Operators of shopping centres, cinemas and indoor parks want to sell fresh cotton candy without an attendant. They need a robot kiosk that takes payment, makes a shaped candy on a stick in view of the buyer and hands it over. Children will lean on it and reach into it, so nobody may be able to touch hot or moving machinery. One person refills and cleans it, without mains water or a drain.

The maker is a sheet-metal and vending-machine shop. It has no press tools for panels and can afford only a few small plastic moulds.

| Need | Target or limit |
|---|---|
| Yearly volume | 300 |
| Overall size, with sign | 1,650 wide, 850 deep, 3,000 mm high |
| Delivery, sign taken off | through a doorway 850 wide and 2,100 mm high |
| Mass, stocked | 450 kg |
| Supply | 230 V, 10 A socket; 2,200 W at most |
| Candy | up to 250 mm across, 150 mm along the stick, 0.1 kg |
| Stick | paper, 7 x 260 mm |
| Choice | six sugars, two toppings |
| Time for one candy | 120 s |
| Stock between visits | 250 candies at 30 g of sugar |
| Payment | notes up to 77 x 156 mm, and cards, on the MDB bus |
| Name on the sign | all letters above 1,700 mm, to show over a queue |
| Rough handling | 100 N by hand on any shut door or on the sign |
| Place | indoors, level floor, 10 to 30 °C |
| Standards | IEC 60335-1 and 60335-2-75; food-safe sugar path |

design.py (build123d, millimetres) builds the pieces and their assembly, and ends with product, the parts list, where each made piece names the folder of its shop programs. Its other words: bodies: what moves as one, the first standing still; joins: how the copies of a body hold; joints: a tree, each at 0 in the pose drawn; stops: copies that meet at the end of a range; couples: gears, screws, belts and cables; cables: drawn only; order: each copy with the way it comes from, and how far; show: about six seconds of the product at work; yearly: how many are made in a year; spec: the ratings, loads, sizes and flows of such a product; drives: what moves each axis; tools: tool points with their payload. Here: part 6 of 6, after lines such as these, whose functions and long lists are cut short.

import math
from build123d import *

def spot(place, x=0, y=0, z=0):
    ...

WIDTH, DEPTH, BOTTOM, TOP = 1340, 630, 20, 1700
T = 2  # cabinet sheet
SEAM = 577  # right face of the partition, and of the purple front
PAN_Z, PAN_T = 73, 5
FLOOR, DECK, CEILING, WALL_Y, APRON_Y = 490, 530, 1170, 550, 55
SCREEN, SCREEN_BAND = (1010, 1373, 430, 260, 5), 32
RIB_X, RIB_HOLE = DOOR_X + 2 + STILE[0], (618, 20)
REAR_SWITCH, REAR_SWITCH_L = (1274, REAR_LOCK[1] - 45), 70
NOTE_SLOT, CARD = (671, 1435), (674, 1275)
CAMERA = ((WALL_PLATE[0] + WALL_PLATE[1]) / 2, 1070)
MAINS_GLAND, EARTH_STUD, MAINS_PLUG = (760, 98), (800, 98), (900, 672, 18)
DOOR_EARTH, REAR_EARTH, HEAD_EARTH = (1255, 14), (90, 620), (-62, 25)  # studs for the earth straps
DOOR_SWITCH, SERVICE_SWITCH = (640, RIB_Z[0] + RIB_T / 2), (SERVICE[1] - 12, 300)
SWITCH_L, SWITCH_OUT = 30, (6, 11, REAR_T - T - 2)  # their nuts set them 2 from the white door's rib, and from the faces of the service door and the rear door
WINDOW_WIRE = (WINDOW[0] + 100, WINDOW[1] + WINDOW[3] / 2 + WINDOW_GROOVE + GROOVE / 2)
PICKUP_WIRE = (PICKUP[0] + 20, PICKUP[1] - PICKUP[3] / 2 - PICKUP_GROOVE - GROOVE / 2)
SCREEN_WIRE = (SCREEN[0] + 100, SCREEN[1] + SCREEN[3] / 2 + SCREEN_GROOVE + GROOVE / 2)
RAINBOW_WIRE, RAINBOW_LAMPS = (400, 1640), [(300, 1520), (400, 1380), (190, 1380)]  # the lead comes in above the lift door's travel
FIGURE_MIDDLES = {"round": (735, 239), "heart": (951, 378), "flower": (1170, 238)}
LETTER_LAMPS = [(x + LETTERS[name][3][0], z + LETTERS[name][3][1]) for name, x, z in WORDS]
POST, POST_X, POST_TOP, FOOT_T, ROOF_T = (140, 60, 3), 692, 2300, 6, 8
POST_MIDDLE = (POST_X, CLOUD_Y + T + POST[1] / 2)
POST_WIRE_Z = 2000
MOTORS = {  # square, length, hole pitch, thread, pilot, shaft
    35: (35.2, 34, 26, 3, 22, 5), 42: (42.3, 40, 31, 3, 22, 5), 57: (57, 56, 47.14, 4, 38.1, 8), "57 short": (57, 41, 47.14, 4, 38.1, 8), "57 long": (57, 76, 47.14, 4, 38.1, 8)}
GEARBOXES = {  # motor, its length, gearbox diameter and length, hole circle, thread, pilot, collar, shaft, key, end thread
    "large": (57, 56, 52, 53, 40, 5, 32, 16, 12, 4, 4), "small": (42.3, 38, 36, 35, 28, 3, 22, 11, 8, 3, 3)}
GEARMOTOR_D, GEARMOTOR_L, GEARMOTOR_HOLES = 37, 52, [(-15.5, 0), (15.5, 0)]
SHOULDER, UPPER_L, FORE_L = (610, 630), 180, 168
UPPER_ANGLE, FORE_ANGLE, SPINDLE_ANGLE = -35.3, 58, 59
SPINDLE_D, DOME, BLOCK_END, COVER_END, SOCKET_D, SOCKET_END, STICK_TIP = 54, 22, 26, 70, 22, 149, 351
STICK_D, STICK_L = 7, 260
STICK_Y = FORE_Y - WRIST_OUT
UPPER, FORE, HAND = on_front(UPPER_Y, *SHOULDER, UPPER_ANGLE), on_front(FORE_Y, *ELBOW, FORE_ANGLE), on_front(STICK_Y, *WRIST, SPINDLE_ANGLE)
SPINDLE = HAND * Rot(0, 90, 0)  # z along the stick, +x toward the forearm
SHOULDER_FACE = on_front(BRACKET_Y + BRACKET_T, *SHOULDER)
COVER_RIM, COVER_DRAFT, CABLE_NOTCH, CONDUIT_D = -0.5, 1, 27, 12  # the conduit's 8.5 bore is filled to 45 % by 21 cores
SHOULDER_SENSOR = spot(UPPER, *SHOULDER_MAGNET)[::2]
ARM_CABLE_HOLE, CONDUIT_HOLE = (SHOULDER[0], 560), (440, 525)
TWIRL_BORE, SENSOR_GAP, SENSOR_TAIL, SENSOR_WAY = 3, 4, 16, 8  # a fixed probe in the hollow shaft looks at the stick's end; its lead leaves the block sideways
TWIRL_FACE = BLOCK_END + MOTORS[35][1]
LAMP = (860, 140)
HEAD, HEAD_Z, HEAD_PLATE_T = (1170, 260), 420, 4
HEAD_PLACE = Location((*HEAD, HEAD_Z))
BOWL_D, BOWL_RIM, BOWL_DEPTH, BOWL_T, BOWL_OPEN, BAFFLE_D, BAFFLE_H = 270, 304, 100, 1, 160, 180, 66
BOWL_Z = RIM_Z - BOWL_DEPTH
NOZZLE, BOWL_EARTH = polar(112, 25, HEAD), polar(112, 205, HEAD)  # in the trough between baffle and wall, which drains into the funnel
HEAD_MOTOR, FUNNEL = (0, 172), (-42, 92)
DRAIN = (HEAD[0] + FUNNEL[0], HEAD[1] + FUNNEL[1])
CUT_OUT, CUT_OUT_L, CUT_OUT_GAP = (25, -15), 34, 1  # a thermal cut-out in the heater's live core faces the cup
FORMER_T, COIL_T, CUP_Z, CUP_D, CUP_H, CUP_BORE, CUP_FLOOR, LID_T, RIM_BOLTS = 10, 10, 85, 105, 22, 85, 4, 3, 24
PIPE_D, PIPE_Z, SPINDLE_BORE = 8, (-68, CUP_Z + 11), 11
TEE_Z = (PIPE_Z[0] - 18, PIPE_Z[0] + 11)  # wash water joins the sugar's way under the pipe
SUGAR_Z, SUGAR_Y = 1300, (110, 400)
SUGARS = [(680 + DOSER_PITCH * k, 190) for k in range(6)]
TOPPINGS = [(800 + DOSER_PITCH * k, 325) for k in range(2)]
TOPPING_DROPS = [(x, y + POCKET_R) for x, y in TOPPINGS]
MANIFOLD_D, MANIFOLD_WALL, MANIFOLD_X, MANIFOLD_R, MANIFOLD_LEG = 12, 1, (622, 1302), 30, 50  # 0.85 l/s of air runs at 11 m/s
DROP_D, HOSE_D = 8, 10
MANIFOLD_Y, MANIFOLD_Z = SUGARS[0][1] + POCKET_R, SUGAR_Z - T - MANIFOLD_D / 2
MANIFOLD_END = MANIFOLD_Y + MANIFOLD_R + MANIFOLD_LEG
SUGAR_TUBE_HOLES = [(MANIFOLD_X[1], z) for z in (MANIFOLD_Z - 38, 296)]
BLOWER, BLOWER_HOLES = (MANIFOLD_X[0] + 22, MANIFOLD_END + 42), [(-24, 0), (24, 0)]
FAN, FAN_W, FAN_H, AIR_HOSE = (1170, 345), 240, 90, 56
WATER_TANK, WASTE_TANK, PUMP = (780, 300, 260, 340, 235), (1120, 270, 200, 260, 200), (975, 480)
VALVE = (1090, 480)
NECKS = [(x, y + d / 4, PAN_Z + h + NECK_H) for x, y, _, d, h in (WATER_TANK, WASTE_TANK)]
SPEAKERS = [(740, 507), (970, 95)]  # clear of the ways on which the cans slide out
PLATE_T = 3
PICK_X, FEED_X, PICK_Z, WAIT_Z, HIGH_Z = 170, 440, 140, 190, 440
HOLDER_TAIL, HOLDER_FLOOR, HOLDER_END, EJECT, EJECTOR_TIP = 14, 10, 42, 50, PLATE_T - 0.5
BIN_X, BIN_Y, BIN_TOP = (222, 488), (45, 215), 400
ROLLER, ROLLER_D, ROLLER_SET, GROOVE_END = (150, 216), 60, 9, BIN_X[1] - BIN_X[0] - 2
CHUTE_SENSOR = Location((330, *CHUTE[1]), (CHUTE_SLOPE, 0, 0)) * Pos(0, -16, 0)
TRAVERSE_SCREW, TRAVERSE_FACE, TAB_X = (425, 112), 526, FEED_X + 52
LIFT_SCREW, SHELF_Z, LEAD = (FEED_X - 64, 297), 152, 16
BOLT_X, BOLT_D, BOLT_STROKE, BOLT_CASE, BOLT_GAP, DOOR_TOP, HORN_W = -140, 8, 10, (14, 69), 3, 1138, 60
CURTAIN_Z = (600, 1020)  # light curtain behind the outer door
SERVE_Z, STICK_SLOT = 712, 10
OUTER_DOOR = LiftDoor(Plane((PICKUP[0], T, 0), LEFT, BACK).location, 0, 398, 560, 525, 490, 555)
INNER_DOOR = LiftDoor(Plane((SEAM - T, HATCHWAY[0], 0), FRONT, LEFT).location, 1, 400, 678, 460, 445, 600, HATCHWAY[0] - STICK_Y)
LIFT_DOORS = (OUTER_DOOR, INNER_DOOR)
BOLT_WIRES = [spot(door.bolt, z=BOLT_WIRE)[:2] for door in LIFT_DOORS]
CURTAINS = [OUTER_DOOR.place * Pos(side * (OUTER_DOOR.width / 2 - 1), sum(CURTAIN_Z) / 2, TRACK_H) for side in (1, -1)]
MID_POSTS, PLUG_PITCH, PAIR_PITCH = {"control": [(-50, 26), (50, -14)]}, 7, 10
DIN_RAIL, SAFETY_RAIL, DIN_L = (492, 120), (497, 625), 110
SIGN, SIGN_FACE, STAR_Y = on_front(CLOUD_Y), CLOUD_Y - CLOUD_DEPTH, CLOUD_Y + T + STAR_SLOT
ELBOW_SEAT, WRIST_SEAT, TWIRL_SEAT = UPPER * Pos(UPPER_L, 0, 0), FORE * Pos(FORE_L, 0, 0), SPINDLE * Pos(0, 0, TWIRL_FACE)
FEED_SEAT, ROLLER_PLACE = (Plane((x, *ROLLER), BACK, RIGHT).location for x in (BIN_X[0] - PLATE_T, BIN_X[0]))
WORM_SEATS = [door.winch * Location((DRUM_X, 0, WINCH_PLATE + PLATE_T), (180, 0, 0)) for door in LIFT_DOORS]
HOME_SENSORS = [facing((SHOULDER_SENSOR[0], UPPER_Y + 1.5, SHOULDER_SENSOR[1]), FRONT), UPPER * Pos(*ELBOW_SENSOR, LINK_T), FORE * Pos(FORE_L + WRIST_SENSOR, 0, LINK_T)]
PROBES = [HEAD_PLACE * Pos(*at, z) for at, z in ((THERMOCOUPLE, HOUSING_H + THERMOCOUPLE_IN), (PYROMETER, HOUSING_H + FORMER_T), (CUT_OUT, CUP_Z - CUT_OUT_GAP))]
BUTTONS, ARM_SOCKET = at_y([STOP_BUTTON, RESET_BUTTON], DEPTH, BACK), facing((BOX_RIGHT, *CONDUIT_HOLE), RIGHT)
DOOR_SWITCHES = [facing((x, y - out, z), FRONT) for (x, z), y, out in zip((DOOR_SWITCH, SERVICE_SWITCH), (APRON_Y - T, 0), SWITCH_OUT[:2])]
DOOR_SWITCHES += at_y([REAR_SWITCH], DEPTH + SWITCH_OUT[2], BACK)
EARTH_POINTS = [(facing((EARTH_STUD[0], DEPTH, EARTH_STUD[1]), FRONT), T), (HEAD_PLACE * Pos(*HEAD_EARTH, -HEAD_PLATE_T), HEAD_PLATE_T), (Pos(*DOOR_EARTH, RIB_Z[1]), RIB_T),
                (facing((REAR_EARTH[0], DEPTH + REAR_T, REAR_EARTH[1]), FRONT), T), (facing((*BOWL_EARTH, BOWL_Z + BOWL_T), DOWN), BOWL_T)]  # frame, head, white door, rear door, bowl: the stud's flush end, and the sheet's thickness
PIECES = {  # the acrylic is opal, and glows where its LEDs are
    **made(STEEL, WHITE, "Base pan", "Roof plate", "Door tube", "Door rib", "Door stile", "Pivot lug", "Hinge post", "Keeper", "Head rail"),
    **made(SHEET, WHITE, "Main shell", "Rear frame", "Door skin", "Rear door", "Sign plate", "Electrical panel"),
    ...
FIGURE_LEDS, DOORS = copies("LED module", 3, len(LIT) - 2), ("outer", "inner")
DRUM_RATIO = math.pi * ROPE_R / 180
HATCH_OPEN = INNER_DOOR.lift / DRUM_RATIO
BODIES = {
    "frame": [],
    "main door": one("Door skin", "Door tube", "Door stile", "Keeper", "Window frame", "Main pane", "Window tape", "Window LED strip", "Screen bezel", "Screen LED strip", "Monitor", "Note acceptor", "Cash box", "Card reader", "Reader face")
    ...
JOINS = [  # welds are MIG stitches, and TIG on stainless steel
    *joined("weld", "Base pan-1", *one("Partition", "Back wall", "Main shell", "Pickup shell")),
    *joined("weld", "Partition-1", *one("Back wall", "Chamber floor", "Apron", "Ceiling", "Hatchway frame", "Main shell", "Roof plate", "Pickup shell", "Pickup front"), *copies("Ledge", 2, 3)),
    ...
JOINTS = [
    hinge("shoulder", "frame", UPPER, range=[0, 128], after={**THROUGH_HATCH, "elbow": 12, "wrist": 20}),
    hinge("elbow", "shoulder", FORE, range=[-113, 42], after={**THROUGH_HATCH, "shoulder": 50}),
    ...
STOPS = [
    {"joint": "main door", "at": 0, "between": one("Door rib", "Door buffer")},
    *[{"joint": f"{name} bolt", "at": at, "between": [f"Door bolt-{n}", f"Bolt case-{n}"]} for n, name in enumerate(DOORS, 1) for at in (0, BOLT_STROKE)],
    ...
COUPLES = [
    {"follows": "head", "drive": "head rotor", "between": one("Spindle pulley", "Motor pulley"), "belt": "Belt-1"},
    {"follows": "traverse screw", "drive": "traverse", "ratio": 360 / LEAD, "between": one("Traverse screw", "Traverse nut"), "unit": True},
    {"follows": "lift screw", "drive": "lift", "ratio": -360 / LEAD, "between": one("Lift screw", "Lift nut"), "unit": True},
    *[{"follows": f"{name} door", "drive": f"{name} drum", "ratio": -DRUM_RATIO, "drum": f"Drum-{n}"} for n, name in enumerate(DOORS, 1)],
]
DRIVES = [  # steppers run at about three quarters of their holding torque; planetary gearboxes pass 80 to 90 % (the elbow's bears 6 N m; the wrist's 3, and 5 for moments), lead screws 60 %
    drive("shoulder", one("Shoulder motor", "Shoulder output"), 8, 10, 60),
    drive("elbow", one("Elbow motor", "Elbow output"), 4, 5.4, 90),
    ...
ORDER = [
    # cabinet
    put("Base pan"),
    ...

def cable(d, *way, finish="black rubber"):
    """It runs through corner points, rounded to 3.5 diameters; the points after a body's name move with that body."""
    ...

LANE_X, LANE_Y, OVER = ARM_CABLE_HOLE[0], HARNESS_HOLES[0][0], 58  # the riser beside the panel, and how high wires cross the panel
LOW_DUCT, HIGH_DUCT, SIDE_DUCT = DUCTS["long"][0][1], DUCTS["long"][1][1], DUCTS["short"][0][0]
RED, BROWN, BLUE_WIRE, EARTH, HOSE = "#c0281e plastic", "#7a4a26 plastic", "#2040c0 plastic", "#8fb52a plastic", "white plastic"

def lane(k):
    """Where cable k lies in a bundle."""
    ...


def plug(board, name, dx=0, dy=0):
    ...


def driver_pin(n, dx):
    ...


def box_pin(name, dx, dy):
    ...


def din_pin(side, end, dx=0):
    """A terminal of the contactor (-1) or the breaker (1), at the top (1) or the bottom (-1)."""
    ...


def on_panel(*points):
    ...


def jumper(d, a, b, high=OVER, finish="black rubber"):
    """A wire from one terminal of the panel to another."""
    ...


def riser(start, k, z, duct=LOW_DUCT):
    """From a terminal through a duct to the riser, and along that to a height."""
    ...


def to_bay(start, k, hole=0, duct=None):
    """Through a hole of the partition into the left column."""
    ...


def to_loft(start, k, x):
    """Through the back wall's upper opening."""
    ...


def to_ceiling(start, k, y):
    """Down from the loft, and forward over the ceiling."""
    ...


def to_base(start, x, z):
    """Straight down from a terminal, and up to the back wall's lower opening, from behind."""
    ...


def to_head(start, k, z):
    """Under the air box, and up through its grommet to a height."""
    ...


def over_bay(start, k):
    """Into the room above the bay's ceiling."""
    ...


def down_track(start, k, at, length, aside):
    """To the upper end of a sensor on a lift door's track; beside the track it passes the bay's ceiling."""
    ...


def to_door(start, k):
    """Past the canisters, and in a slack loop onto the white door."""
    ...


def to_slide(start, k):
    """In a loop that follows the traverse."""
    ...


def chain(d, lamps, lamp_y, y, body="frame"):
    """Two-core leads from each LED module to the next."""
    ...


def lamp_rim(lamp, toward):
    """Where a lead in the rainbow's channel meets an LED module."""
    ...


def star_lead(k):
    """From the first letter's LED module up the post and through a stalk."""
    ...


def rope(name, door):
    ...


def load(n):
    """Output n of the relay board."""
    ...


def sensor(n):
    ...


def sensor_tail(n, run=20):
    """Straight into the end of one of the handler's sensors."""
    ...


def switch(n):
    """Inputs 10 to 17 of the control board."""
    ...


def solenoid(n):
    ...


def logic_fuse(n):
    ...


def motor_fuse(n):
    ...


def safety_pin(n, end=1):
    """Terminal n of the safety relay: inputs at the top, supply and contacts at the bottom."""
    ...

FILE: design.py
EARTH_CLAMP = (DIN_RAIL[0] - 42, DIN_RAIL[1] - 15, 7.5)
COVER_Z, GEARBOX_R = -18, GEARBOXES["small"][2] / 2
LAMP_Y, CHANNEL_Y, LEAD_OFF, TRAVERSE_TOP = -3, -3.5, 2.4, TRAVERSE_SCREW[1] + MOTORS[42][0] / 2
# 230 V 10 A: plug, gland, breaker; from there to the logic supply, and through the contactor to the motor supply and, by the thermal cut-out, to the induction module
MAINS = [
    cable(9, MAINS_PLUG, (MAINS_GLAND[0], 690, 18), (MAINS_GLAND[0], 690, MAINS_GLAND[1]), (MAINS_GLAND[0], 586, MAINS_GLAND[1]), (MAINS_GLAND[0], 586, 300),
          *on_panel((din_pin(1, -1)[0], 10, 85), (*din_pin(1, -1)[:2], 85), din_pin(1, -1))),
    *[jumper(3.5, a, b, high, colour) for dx, colour in ((-9, BROWN), (9, BLUE_WIRE)) for a, b, high in (
        (din_pin(1, 1, dx), din_pin(-1, 1, dx), 70 + dx / 2), (din_pin(1, 1, dx), box_pin("12 V", 60, 30 + dx), 84),
        (din_pin(-1, -1, dx), box_pin("24 V", 85, dx - 35), 70))],
    jumper(3.5, din_pin(-1, -1, 9), plug("induction", "mains", dy=9), 92, BLUE_WIRE),
    *[cable(3, *to_head(start, k, 432), (1040, HEAD[1] - 55, 432), spot(HEAD_PLACE, CUT_OUT[0] + dx, -55, 26), spot(HEAD_PLACE, CUT_OUT[0] + dx, CUT_OUT[1] - 3, 26), spot(PROBES[2], z=-CUT_OUT_L), finish=BROWN)
      for start, k, dx in ((din_pin(-1, -1, -9), 6, 0), (plug("induction", "mains", dy=-9), 7, 3))],
    # the cord's earth core is clamped on the rail, and goes on to the stud and to both supplies
    *[cable(3, (EARTH_STUD[0], DEPTH - 16, EARTH_STUD[1]), (EARTH_STUD[0], 595, EARTH_STUD[1]), (EARTH_STUD[0] + 20, 610, 400), *on_panel((*pin[:2], 48), pin), finish=EARTH)
      for pin in (EARTH_CLAMP, box_pin("12 V", 60, -40), box_pin("24 V", 70, -50))],
    # straps earth the bowl, the head on its rubber mounts, and the two large doors past their hinges
    cable(3, *to_head(EARTH_CLAMP, 5, 405), spot(EARTH_POINTS[4][0], z=48), spot(EARTH_POINTS[4][0], z=16), finish=EARTH),
    cable(3, *to_head(EARTH_CLAMP, 8, 445), spot(EARTH_POINTS[1][0], z=29), spot(EARTH_POINTS[1][0], z=16), finish=EARTH),
    cable(3, *to_door(EARTH_CLAMP, 11)[:-1], spot(EARTH_POINTS[2][0], z=200), spot(EARTH_POINTS[2][0], z=16), finish=EARTH),
    cable(3, *to_bay(EARTH_CLAMP, 14), (150, 599, 300), (70, 599, 300), "rear door", (REAR_EARTH[0], 645, REAR_EARTH[1] - 90), spot(EARTH_POINTS[3][0], z=45), spot(EARTH_POINTS[3][0], z=16), finish=EARTH),
]
PANEL_WIRES = [
    jumper(7, box_pin("24 V", 85, 40), box_pin("24 V fuses", -35, -14), 78), jumper(6, box_pin("12 V", -60, 30), box_pin("12 V fuses", 45, -14), 72),
    *[jumper(3, a, b, finish=colour) for dx, colour in ((-14, BROWN), (-9, BLUE_WIRE)) for a, b in (
        (motor_fuse(1), driver_pin(1, dx)), (motor_fuse(2), driver_pin(5, dx)), *[(driver_pin(n, dx), driver_pin(n + 1, dx)) for n in (1, 2, 3, 5, 6, 7)], (motor_fuse(3), box_pin("head", dx - 25, -25)))],
    jumper(5, motor_fuse(4), plug("relay", "supply"), 113), jumper(4, motor_fuse(6), box_pin("MDB", -12, 25), 66), jumper(4, plug("computer", "USB", -20, 4), box_pin("MDB", 12, 25), 96),
    *[jumper(3, plug("control", "drivers", dy=PLUG_PITCH * (n - 4.5)), driver_pin(n, 25), 102, RED) for n in range(1, 9)],
    jumper(5, logic_fuse(8), plug("control", "supply")), jumper(4, logic_fuse(7), plug("computer", "supply"), 66), jumper(4, logic_fuse(6), plug("guard", "supply"), 74),
    jumper(5, plug("control", "relays"), plug("relay", "control")), jumper(4, plug("control", "computer"), plug("computer", "serial")),
    jumper(4, plug("control", "head", -PAIR_PITCH / 2), box_pin("head", -40, 20)), jumper(4, plug("control", "guard"), plug("guard", "contact"), 82),
    jumper(4, plug("control", "head", PAIR_PITCH / 2), plug("induction", "enable"), 66),
    jumper(4, logic_fuse(5), safety_pin(1, -1), 88), jumper(4, safety_pin(4, -1), plug("control", "stop"), 104), jumper(4, safety_pin(7, -1), din_pin(-1, 1), 100),
]
ARM_CABLES = [
    cable(5, *riser(driver_pin(1, -30), 5, ARM_CABLE_HOLE[1] + 6), (LANE_X - 3, 460, ARM_CABLE_HOLE[1] + 6), (LANE_X - 3, 460, SHOULDER[1]), (LANE_X - 3, SHOULDER_FACE.position.Y + 109, SHOULDER[1])),
    cable(2.5, *riser(sensor(1), 9, ARM_CABLE_HOLE[1]), (LANE_X - 3, 500, ARM_CABLE_HOLE[1]), (SHOULDER_SENSOR[0], 345, 585), (SHOULDER_SENSOR[0], 328, SHOULDER_SENSOR[1]), spot(HOME_SENSORS[0], z=-20)),
    # the leads of three motors and three sensors end at the socket on the shoulder box; from its plug one conduit takes their cores along the arm
    *[cable(d, *riser(start, k, ARM_CABLE_HOLE[1] + dz)[:-1], (LANE_X + dx, LANE_Y + lane(k)[1], ARM_CABLE_HOLE[1] + dz), (LANE_X + dx, 510, ARM_CABLE_HOLE[1] + dz), (LANE_X + dx - 15, CONDUIT_HOLE[0], CONDUIT_HOLE[1] + dz), spot(ARM_SOCKET, z=-16))
      for d, k, start, dx, dz in ((4, 2, driver_pin(2, -30), 5, 3), (4, 6, driver_pin(3, -30), 5, -3), (4, 7, driver_pin(4, -30), 0, -6), (2.5, 10, sensor(2), -5, -4), (2.5, 11, sensor(3), 1, 0), (2.5, 14, sensor(4), 2, 7))],
    cable(CONDUIT_D, spot(ARM_SOCKET, z=44), (770, *CONDUIT_HOLE), (770, CONDUIT_HOLE[0] + 30, 640),
          "shoulder", spot(UPPER, 60, 80, -140), spot(UPPER, 90, 0, -125), spot(UPPER, 100, 0, COVER_Z), spot(ELBOW_SEAT, -GEARBOX_R, 0, COVER_Z)),
    cable(9, "shoulder", spot(ELBOW_SEAT, GEARBOX_R, 0, COVER_Z), spot(ELBOW_SEAT, 56, 0, COVER_Z), spot(ELBOW_SEAT, 76, 70, COVER_Z - 20),
          "elbow", spot(FORE, 80, 0, COVER_Z - 22), spot(FORE, 115, 0, COVER_Z), spot(WRIST_SEAT, -GEARBOX_R, 0, COVER_Z)),
    cable(4, "elbow", spot(WRIST_SEAT, GEARBOX_R, 0, COVER_Z), spot(WRIST_SEAT, 56, 0, COVER_Z), spot(WRIST_SEAT, 56, 50, COVER_Z),
          "wrist", spot(SPINDLE, 0, 50, TWIRL_FACE - 12), spot(SPINDLE, 0, MOTORS[35][0] / 2, TWIRL_FACE - 12)),
    cable(2.5, "shoulder", spot(HOME_SENSORS[1], z=-20), spot(HOME_SENSORS[1], z=-45), spot(ELBOW_SEAT, -52, 10, COVER_Z - 15), spot(ELBOW_SEAT, -52, 4, COVER_Z + 9), spot(ELBOW_SEAT, -GEARBOX_R, 0, COVER_Z + 9)),
    cable(2.5, "elbow", spot(HOME_SENSORS[2], z=-20), spot(HOME_SENSORS[2], z=-27), spot(WRIST_SEAT, GEARBOX_R, 0, COVER_Z + 3)),
    cable(2, "wrist", spot(SPINDLE, z=SENSOR_TAIL), spot(SPINDLE, z=SENSOR_WAY - 1), spot(SPINDLE, 0, 54, SENSOR_WAY - 1),
          "elbow", spot(WRIST_SEAT, 60, 50, COVER_Z + 3), spot(WRIST_SEAT, 60, 0, COVER_Z + 3), spot(WRIST_SEAT, GEARBOX_R, 0, COVER_Z + 3)),
]
HANDLER_CABLES = [
    cable(5, *to_bay(driver_pin(5, -30), 0), (541, 300, 321), (521, STICK_Y + 11, 290), (521, STICK_Y + 11, PICK_Z + MOTORS[35][0] / 2)),
    cable(5, *to_slide(driver_pin(6, -30), 1), (427, 400, 197), (320, 400, 197), (320, LIFT_SCREW[1], 120), (LIFT_SCREW[0] - MOTORS[57][0] / 2, LIFT_SCREW[1], 120)),
    cable(5, *to_bay(driver_pin(7, -30), 2), (553, TRAVERSE_SCREW[0], 333), (553, TRAVERSE_SCREW[0], TRAVERSE_TOP)),
    cable(5, *to_slide(driver_pin(8, -30), 3), (439, 420, 209), (512, 380, 330), (512, 335, 330), (515, 335, 175), "lift", (515, 285, 175), (FEED_X + MOTORS[57][0] / 2, 285, 175)),
    cable(4, *to_bay(load(9), 4), (541, 25, 321), (541, 25, 110), (140, 25, 110), (140, *ROLLER), spot(FEED_SEAT, z=-GEARMOTOR_L)),
    cable(2.5, *to_bay(sensor(5), 8), (541, 400, 321), (535, STICK_Y - 10, 230), *sensor_tail(0, 45)),
    cable(2.5, *to_bay(sensor(6), 9), (547, 200, 327), (547, 200, 86), (535, 226, 86), (CHUTE_SENSOR.position.X + 40, 226, 86), *sensor_tail(1, 14)),
    cable(2.5, *to_bay(sensor(7), 10), (553, 480, 333), *sensor_tail(2)),
    cable(2.5, *to_slide(sensor(8), 11), (439, 420, 209), *sensor_tail(3)),
    cable(2.5, *to_slide(sensor(9), 12), (421, 420, 191), (520, 380, 330), (520, 325, 330), (520, 325, 200), "lift", (500, 314, WAIT_Z), *sensor_tail(4)),
    *[cable(4, *to_bay(plug("control", "doors", dy=PAIR_PITCH * (n - 0.5)), n, 1), (500, 400, 1500), spot(seat, 105, 0, -70), spot(seat, 95, 0, -12.5), spot(seat, 63, 0, -12.5)) for n, seat in enumerate(WORM_SEATS)],
    *[down_track(switch(10 + n), 4 + n, at, 23, 12) for n, at in enumerate(OUTER_DOOR.limits + INNER_DOOR.limits)],
    *[down_track(switch(14), 8 + n, at, CURTAIN_Z[1] - CURTAIN_Z[0], aside) for n, (at, aside) in enumerate(zip(CURTAINS, (15, -15)))],
    *[cable(3, *over_bay(start, 10 + 2 * n + k), (x + dx, y, 1250), (x + dx, y, CEILING))
      for n, (x, y) in enumerate(BOLT_WIRES) for k, (start, dx) in enumerate(((solenoid(n + 1), -1.7), (safety_pin(n + 4), 1.7)))],
    *[rope(name, door) for name, door in zip(DOORS, LIFT_DOORS)],
]
MAKING_CABLES = [
    cable(6, *to_head(box_pin("head", 40, -20), 2, 460), (1040, HEAD[1] + HEAD_MOTOR[1], 460), (HEAD[0] - MOTORS[57][0] / 2, HEAD[1] + HEAD_MOTOR[1], 460)),
    # the coil's two tails carry the tank current of at most 25 A, 4 A/mm2
    *[cable(6, *to_head(plug("induction", "coil", dy=dy), k, 430), (1050, HEAD[1] + dy, 430), (HEAD[0] - 72, HEAD[1] + dy, 430), (HEAD[0] - 72, HEAD[1] + dy, 495), (HEAD[0] - CUP_D / 2, HEAD[1] + dy, 495), finish=HOSE)
      for k, dy in ((0, -4), (1, 4))],
    *[cable(2.5, *to_head(start, k, z), (1040, spot(probe)[1] + 12, z), (*spot(probe)[:2], z), spot(probe, z=-20))
      for start, k, probe, z in ((plug("guard", "thermocouple"), 3, PROBES[0], 440), (plug("control", "pyrometer"), 4, PROBES[1], 444))],
    *[cable(4, *to_ceiling(load(n + 1), n, y), (x, y, 1205 + lane(n)[1]), (x, y, SUGAR_Z - T - GEARMOTOR_L)) for n, (x, y) in enumerate(SUGARS + TOPPINGS)],
    cable(4, *to_ceiling(load(10), 8, 390), (BLOWER[0], 390, 1208), (*BLOWER, 1208), (*BLOWER, SUGAR_Z - T - 58)),
    cable(2.5, *to_ceiling(switch(17), 12, 400), (BLOWER[0] + 10, 400, 1214), (BLOWER[0] + 10, BLOWER[1], 1214), (BLOWER[0] + 10, BLOWER[1], SUGAR_Z - T - 58)),
    cable(4, *to_ceiling(load(11), 9, FAN[1]), (FAN[0] - FAN_W / 2, FAN[1], 1208)),
    cable(4, *to_ceiling(motor_fuse(5), 10, SUGAR_Y[0] + 32), (971, SUGAR_Y[0] + 32, SUGAR_Z - T - 1.5)),
    cable(4, *to_base(load(12), 1000, 200), (1000, PUMP[1] + 42, 200), (PUMP[0], PUMP[1] + 42, 160), (PUMP[0], PUMP[1] + 42, PAN_Z + 42)),
    cable(HOSE_D, (MANIFOLD_X[1], MANIFOLD_END - 10, MANIFOLD_Z), (MANIFOLD_X[1], 325, MANIFOLD_Z), (MANIFOLD_X[1], 385, SUGAR_TUBE_HOLES[0][1]),
          *[(x, LANE_Y, z) for x, z in SUGAR_TUBE_HOLES], (MANIFOLD_X[1], HEAD[1], SUGAR_TUBE_HOLES[1][1]), (*HEAD, SUGAR_TUBE_HOLES[1][1]), (*HEAD, HEAD_Z + TEE_Z[0]), finish=HOSE),
    *[cable(HOSE_D, (x, y, SUGAR_Z - T), (x, y, CEILING - 30), (x, y - 60, CEILING - 55), finish=HOSE) for x, y in TOPPING_DROPS],
    cable(6, (*NECKS[0][:2], PAN_Z + 5), (*NECKS[0][:2], 365), (935, PUMP[1] - 30, 365), (PUMP[0] - 11, PUMP[1] - 10, 300), (PUMP[0] - 11, PUMP[1] - 10, PAN_Z + 59), finish=HOSE),
    cable(6, (PUMP[0] + 11, PUMP[1] - 10, PAN_Z + 59), (PUMP[0] + 11, PUMP[1] - 10, 190), (VALVE[0] - 15, VALVE[1], 190), (VALVE[0] - 15, VALVE[1], PAN_Z + 39), finish=HOSE),
    cable(6, (VALVE[0] + 15, VALVE[1], PAN_Z + 39), (VALVE[0] + 15, VALVE[1], 320), (NOZZLE[0], 400, 320), (*NOZZLE, 320), (*NOZZLE, BOWL_Z + BOWL_T - 16), finish=HOSE),
    cable(6, (*VALVE, PAN_Z + 39), (*VALVE, HEAD_Z + TEE_Z[0] + 10), (HEAD[0], 400, HEAD_Z + TEE_Z[0] + 10), spot(HEAD_PLACE, 0, 22, TEE_Z[0] + 10), finish=HOSE),
    cable(3, *to_base(solenoid(3), 1110, 200), (1110, VALVE[1] + 30, 200), (VALVE[0], VALVE[1] + 30, 160), (VALVE[0], VALVE[1] + 30, PAN_Z + 28)),
    cable(9, spot(HEAD_PLACE, *FUNNEL, -22), (*DRAIN, 355), (*NECKS[1][:2], 318), (*NECKS[1][:2], 250), finish=HOSE),
    *[cable(2.5, *to_base(switch(15 + n), x + 13, 340), (x + 13, y + 30, 340), (x + 13, y, z + 25), (x + 13, y, z + 3)) for n, (x, y, z) in enumerate(NECKS)],
]
CABINET_CABLES = [
    cable(4, *to_base(safety_pin(1), DOOR_SWITCH[0], 335), (DOOR_SWITCH[0], 110, 335), (DOOR_SWITCH[0], 110, DOOR_SWITCH[1]), spot(DOOR_SWITCHES[0], z=-SWITCH_L)),
    cable(4, *to_bay(safety_pin(2), 7, duct=HIGH_DUCT), (SERVICE_SWITCH[0], 150, 339), spot(DOOR_SWITCHES[1], z=-70), spot(DOOR_SWITCHES[1], z=-SWITCH_L)),
    cable(4, *to_loft(safety_pin(3), 5, REAR_SWITCH[0])[:-1], spot(DOOR_SWITCHES[2], z=-REAR_SWITCH_L - 30), spot(DOOR_SWITCHES[2], z=-REAR_SWITCH_L)),
    *[cable(4, *to_loft(safety_pin(6 + n), n, 1240)[:-1], (1280, 568, spot(at)[2]), spot(at, z=-62), spot(at, z=-40)) for n, at in enumerate(BUTTONS)],
    *[cable(3, *to_base(plug("computer", "serial", 30 + 6 * n), 930 + 6 * n, 160), (930 + 6 * n, y, 160), (x, y, 160), (x, y, PAN_Z + 28)) for n, (x, y) in enumerate(SPEAKERS)],
    cable(2.5, *riser(plug("computer", "USB", -20), 15, CAMERA[1], HIGH_DUCT), (LANE_X + 9, WALL_Y + 13, CAMERA[1]), (CAMERA[0], WALL_Y + 13, CAMERA[1]), (CAMERA[0], WALL_Y + 6, CAMERA[1])),
    cable(3, *to_ceiling(logic_fuse(1), 11, LAMP[1] - 20), (LAMP[0], LAMP[1], 1208), (*LAMP, CEILING)),
    # the monitor's supply, video and touch leads; the six-core MDB bus carries supply and data to the note acceptor, and on to the card reader
    *[cable(d, *to_door(start, k), (x, 16, 1569), (x, 16, SCREEN[1] + 135)) for d, start, k, x in ((4, logic_fuse(9), 8, 1160), (6, plug("computer", "HDMI"), 9, 1130), (5, plug("computer", "USB"), 12, 1100))],
    cable(5, *to_door(box_pin("MDB", 0, -25), 13), (NOTE_SLOT[0], 22, 1569), (NOTE_SLOT[0], 22, NOTE_SLOT[1] + 52)),
    cable(5, "main door", (NOTE_SLOT[0], 22, NOTE_SLOT[1] - 52), (CARD[0], 22, CARD[1]), (CARD[0], 0, CARD[1])),
    cable(3, *to_door(logic_fuse(2), 14), (SCREEN_WIRE[0], 28, 1569), (SCREEN_WIRE[0], 28, SCREEN_WIRE[1]), (SCREEN_WIRE[0], -5, SCREEN_WIRE[1])),
    *[cable(3, *to_door(logic_fuse(2), 15), (RIB_HOLE[0] + dx, RIB_HOLE[1], 1569), (RIB_HOLE[0] + dx, RIB_HOLE[1], z), (x, RIB_HOLE[1], z), (x, y, z))
      for dx, (x, z), y in ((2, WINDOW_WIRE, -5), (-2, FIGURE_MIDDLES["heart"], LAMP_Y))],
    *chain(2.5, [FIGURE_MIDDLES[name] for name in ("round", "heart", "flower")], LAMP_Y, 12, "main door"),
    cable(2.5, *to_bay(logic_fuse(3), 13), (547, 26, 420), (PICKUP_WIRE[0], 26, 420), (PICKUP_WIRE[0], 10, 465), (PICKUP_WIRE[0], 10, PICKUP_WIRE[1]), (PICKUP_WIRE[0], -5, PICKUP_WIRE[1])),
    cable(2.5, *to_bay(logic_fuse(3), 2, 1), (RAINBOW_WIRE[0], 60, RAINBOW_WIRE[1]), (RAINBOW_WIRE[0], CHANNEL_Y, RAINBOW_WIRE[1]), lamp_rim(RAINBOW_LAMPS[0], RAINBOW_WIRE)),
    *[cable(2.5, lamp_rim(a, b), lamp_rim(b, a)) for a, b in zip(RAINBOW_LAMPS, RAINBOW_LAMPS[1:])],
    cable(3, *to_loft(logic_fuse(4), 3, POST_X), (POST_X, 513, 1660), (*POST_MIDDLE, 1660), (*POST_MIDDLE, POST_WIRE_Z), (POST_X, 0, POST_WIRE_Z),
          (LETTER_LAMPS[-1][0], 0, LETTER_LAMPS[-1][1]), (LETTER_LAMPS[-1][0], SIGN_FACE + LAMP_Y, LETTER_LAMPS[-1][1])),
    *chain(2.5, LETTER_LAMPS, SIGN_FACE + LAMP_Y, SIGN_FACE + 16), star_lead(0), star_lead(1),
]


def arm_pose(x, z, heading):
    """The joint values that bring the wrist to a point, with the stick at an angle."""
    reach, way = math.dist((x, z), SHOULDER), math.degrees(math.atan2(z - SHOULDER[1], x - SHOULDER[0]))
    upper = way - math.degrees(math.acos((UPPER_L**2 + reach**2 - FORE_L**2) / (2 * UPPER_L * reach)))
    fore = upper + 180 - math.degrees(math.acos((UPPER_L**2 + FORE_L**2 - reach**2) / (2 * UPPER_L * FORE_L)))
    return {"shoulder": round(upper - UPPER_ANGLE, 1), "elbow": round(fore - upper - FORE_ANGLE + UPPER_ANGLE, 1), "wrist": round(heading - fore - SPINDLE_ANGLE + FORE_ANGLE, 1)}


SERVE_X = SEAM + 9 + SOCKET_END  # of the wrist: the socket's mouth stays just inside the hatchway

product = {
    "name": "Kiosk",
    "yearly": 300,
    "pieces": PIECES,
    "bodies": BODIES,
    "joins": JOINS,
    "joints": JOINTS,
    "stops": STOPS,
    "couples": COUPLES,
    "drives": DRIVES,

    "tools": [{"on": "Socket-1", "at": list(spot(SPINDLE, z=STICK_TIP - 80)), "payload_kg": 0.1}],
    # 230 V 10 A from the plug through the breaker: the logic supply; and through the contactor the motor supply and, by the thermal cut-out, the induction module.
    # Stop circuit: the safety relay holds while the stop button is out, the white, service and rear doors are shut, and one of the two lift doors at least is bolted.
    #   Its prompt contact cuts winches, bolts and valve, and tells the controller, which stops the heat and lowers the arm on its rest; 2 s later the contactor drops.
    #   It pulls in again only by the reset key, and the arm then homes from its standby pose. The outer bolt is drawn only with the inner door shut and bolted,
    #   and the lift down; the doors close by their own 12 N, and not while the light curtain is broken. There are no brakes or encoders.
    # 24 V 18.8 A, motor supply, by fuses: 1 (7.5 A) drivers 1 to 4 (shoulder, elbow, wrist, twirl: ARM_CABLES), 2 (10 A) drivers 5 to 8 (ejector, lift, traverse, stick turn: HANDLER_CABLES),
    #   3 (10 A) head driver (head motor), 4 (7.5 A) relay board, with a resettable fuse in each output: 1 to 8 dosers, 9 feed roller, 10 blower, 11 fan, 12 pump (MAKING_CABLES),
    #   5 (2 A) warming mat, 6 (3 A) MDB master, which is on the computer's USB and polls the note acceptor and the card reader (CABINET_CABLES).
    # 12 V 12.5 A, logic supply, by fuses: 1 to 4 (2 A each) lamp, white door's lights, pickup lights, sign; 5 (2 A) safety relay and contactor's coil; 6 (2 A) guard board (thermocouple);
    #   7 (2 A) computer (camera, speakers, the monitor's video and touch); 8 (5 A) control board: two bridges for the winches, and switches for the two bolts and the wash valve; 9 (3 A) monitor.
    # 5 V 0.5 A, control board: inputs 1 to 3 home switches, 4 socket sensor (ARM_CABLES), 5 to 9 the handler's sensors, 10 to 13 the lift doors' shut and open switches, 14 light curtain
    #   (HANDLER_CABLES), 15 and 16 the cans' floats, 17 the blower's pressure switch, and the pyrometer (MAKING_CABLES), by which it holds the cup at the temperature set on the screen.
    #   Its heat signal runs through the guard board's contact, is read back, and goes on with its return to the induction module. After each candy valve and pump rinse the spinning cup.
    "cables": MAINS + PANEL_WIRES + ARM_CABLES + HANDLER_CABLES + MAKING_CABLES + CABINET_CABLES,
    "order": ORDER,
    "show": [
        # a stick is picked up below while the arm winds floss over the head
        {"move": {"shoulder": 2, "elbow": -10, "wrist": -52, "traverse": PICK_X - FEED_X, "feed roller": 360, "head rotor": 720}, "seconds": 1},
        {"move": {"twirl": 720, "head rotor": 2880, "doser 1": 180, "doser 4": 180, "stick turn": 90}, "seconds": 1.2, "steady": True},
        # petals are pressed on the knife
        {"move": {"shoulder": 46, "elbow": -18, "wrist": -37, "twirl": 900, "lift": PICK_Z - WAIT_Z}, "seconds": 0.9},
        {"move": {"shoulder": 6, "elbow": -8, "wrist": -10, "inner bolt": BOLT_STROKE, "ejector": BIN_X[1] + PLATE_T - EJECTOR_TIP - PICK_X - HOLDER_FLOOR - STICK_L}, "seconds": 0.6},
        # the candy swings through the hatchway into the bay, and the inner door shuts over its stick
        {"move": {**arm_pose(SERVE_X, SERVE_Z, 90), "inner drum": HATCH_OPEN, "lift": 0, "ejector": 0}, "seconds": 0.8},
        {"move": {**arm_pose(SERVE_X, SERVE_Z, 180), "stick turn": 0}, "seconds": 0.7},
        {"move": {"inner drum": 0, "traverse": 0}, "seconds": 0.7},
        # with the inner door bolted the outer one opens for the buyer; once it is bolted again, the next stick rises
        {"move": {"inner bolt": 0}, "seconds": 0.1},
        {"move": {"outer bolt": BOLT_STROKE}, "seconds": 0.1},
        {"move": {"outer drum": OUTER_DOOR.lift / DRUM_RATIO}, "seconds": 0.8},
        {"move": {"outer drum": 0}, "seconds": 0.7},
        {"move": {"outer bolt": 0}, "seconds": 0.1},
        {"move": {"lift": 200}, "seconds": 0.5},
    ],
    "spec": {"size": [None, 750, None], "grams": 380000, "volts": 230, "watts": 2200, "hot": {"Head cup-1": 190, "Coil-1": 130, "Induction driver-1": 60},
             "flows": [{"of": "air", "bar": 0.03, "in": [*HEAD, HEAD_Z + PIPE_Z[0] + 2], "out": [*HEAD, HEAD_Z + PIPE_Z[1] - 2], "bore": 6}]},
}
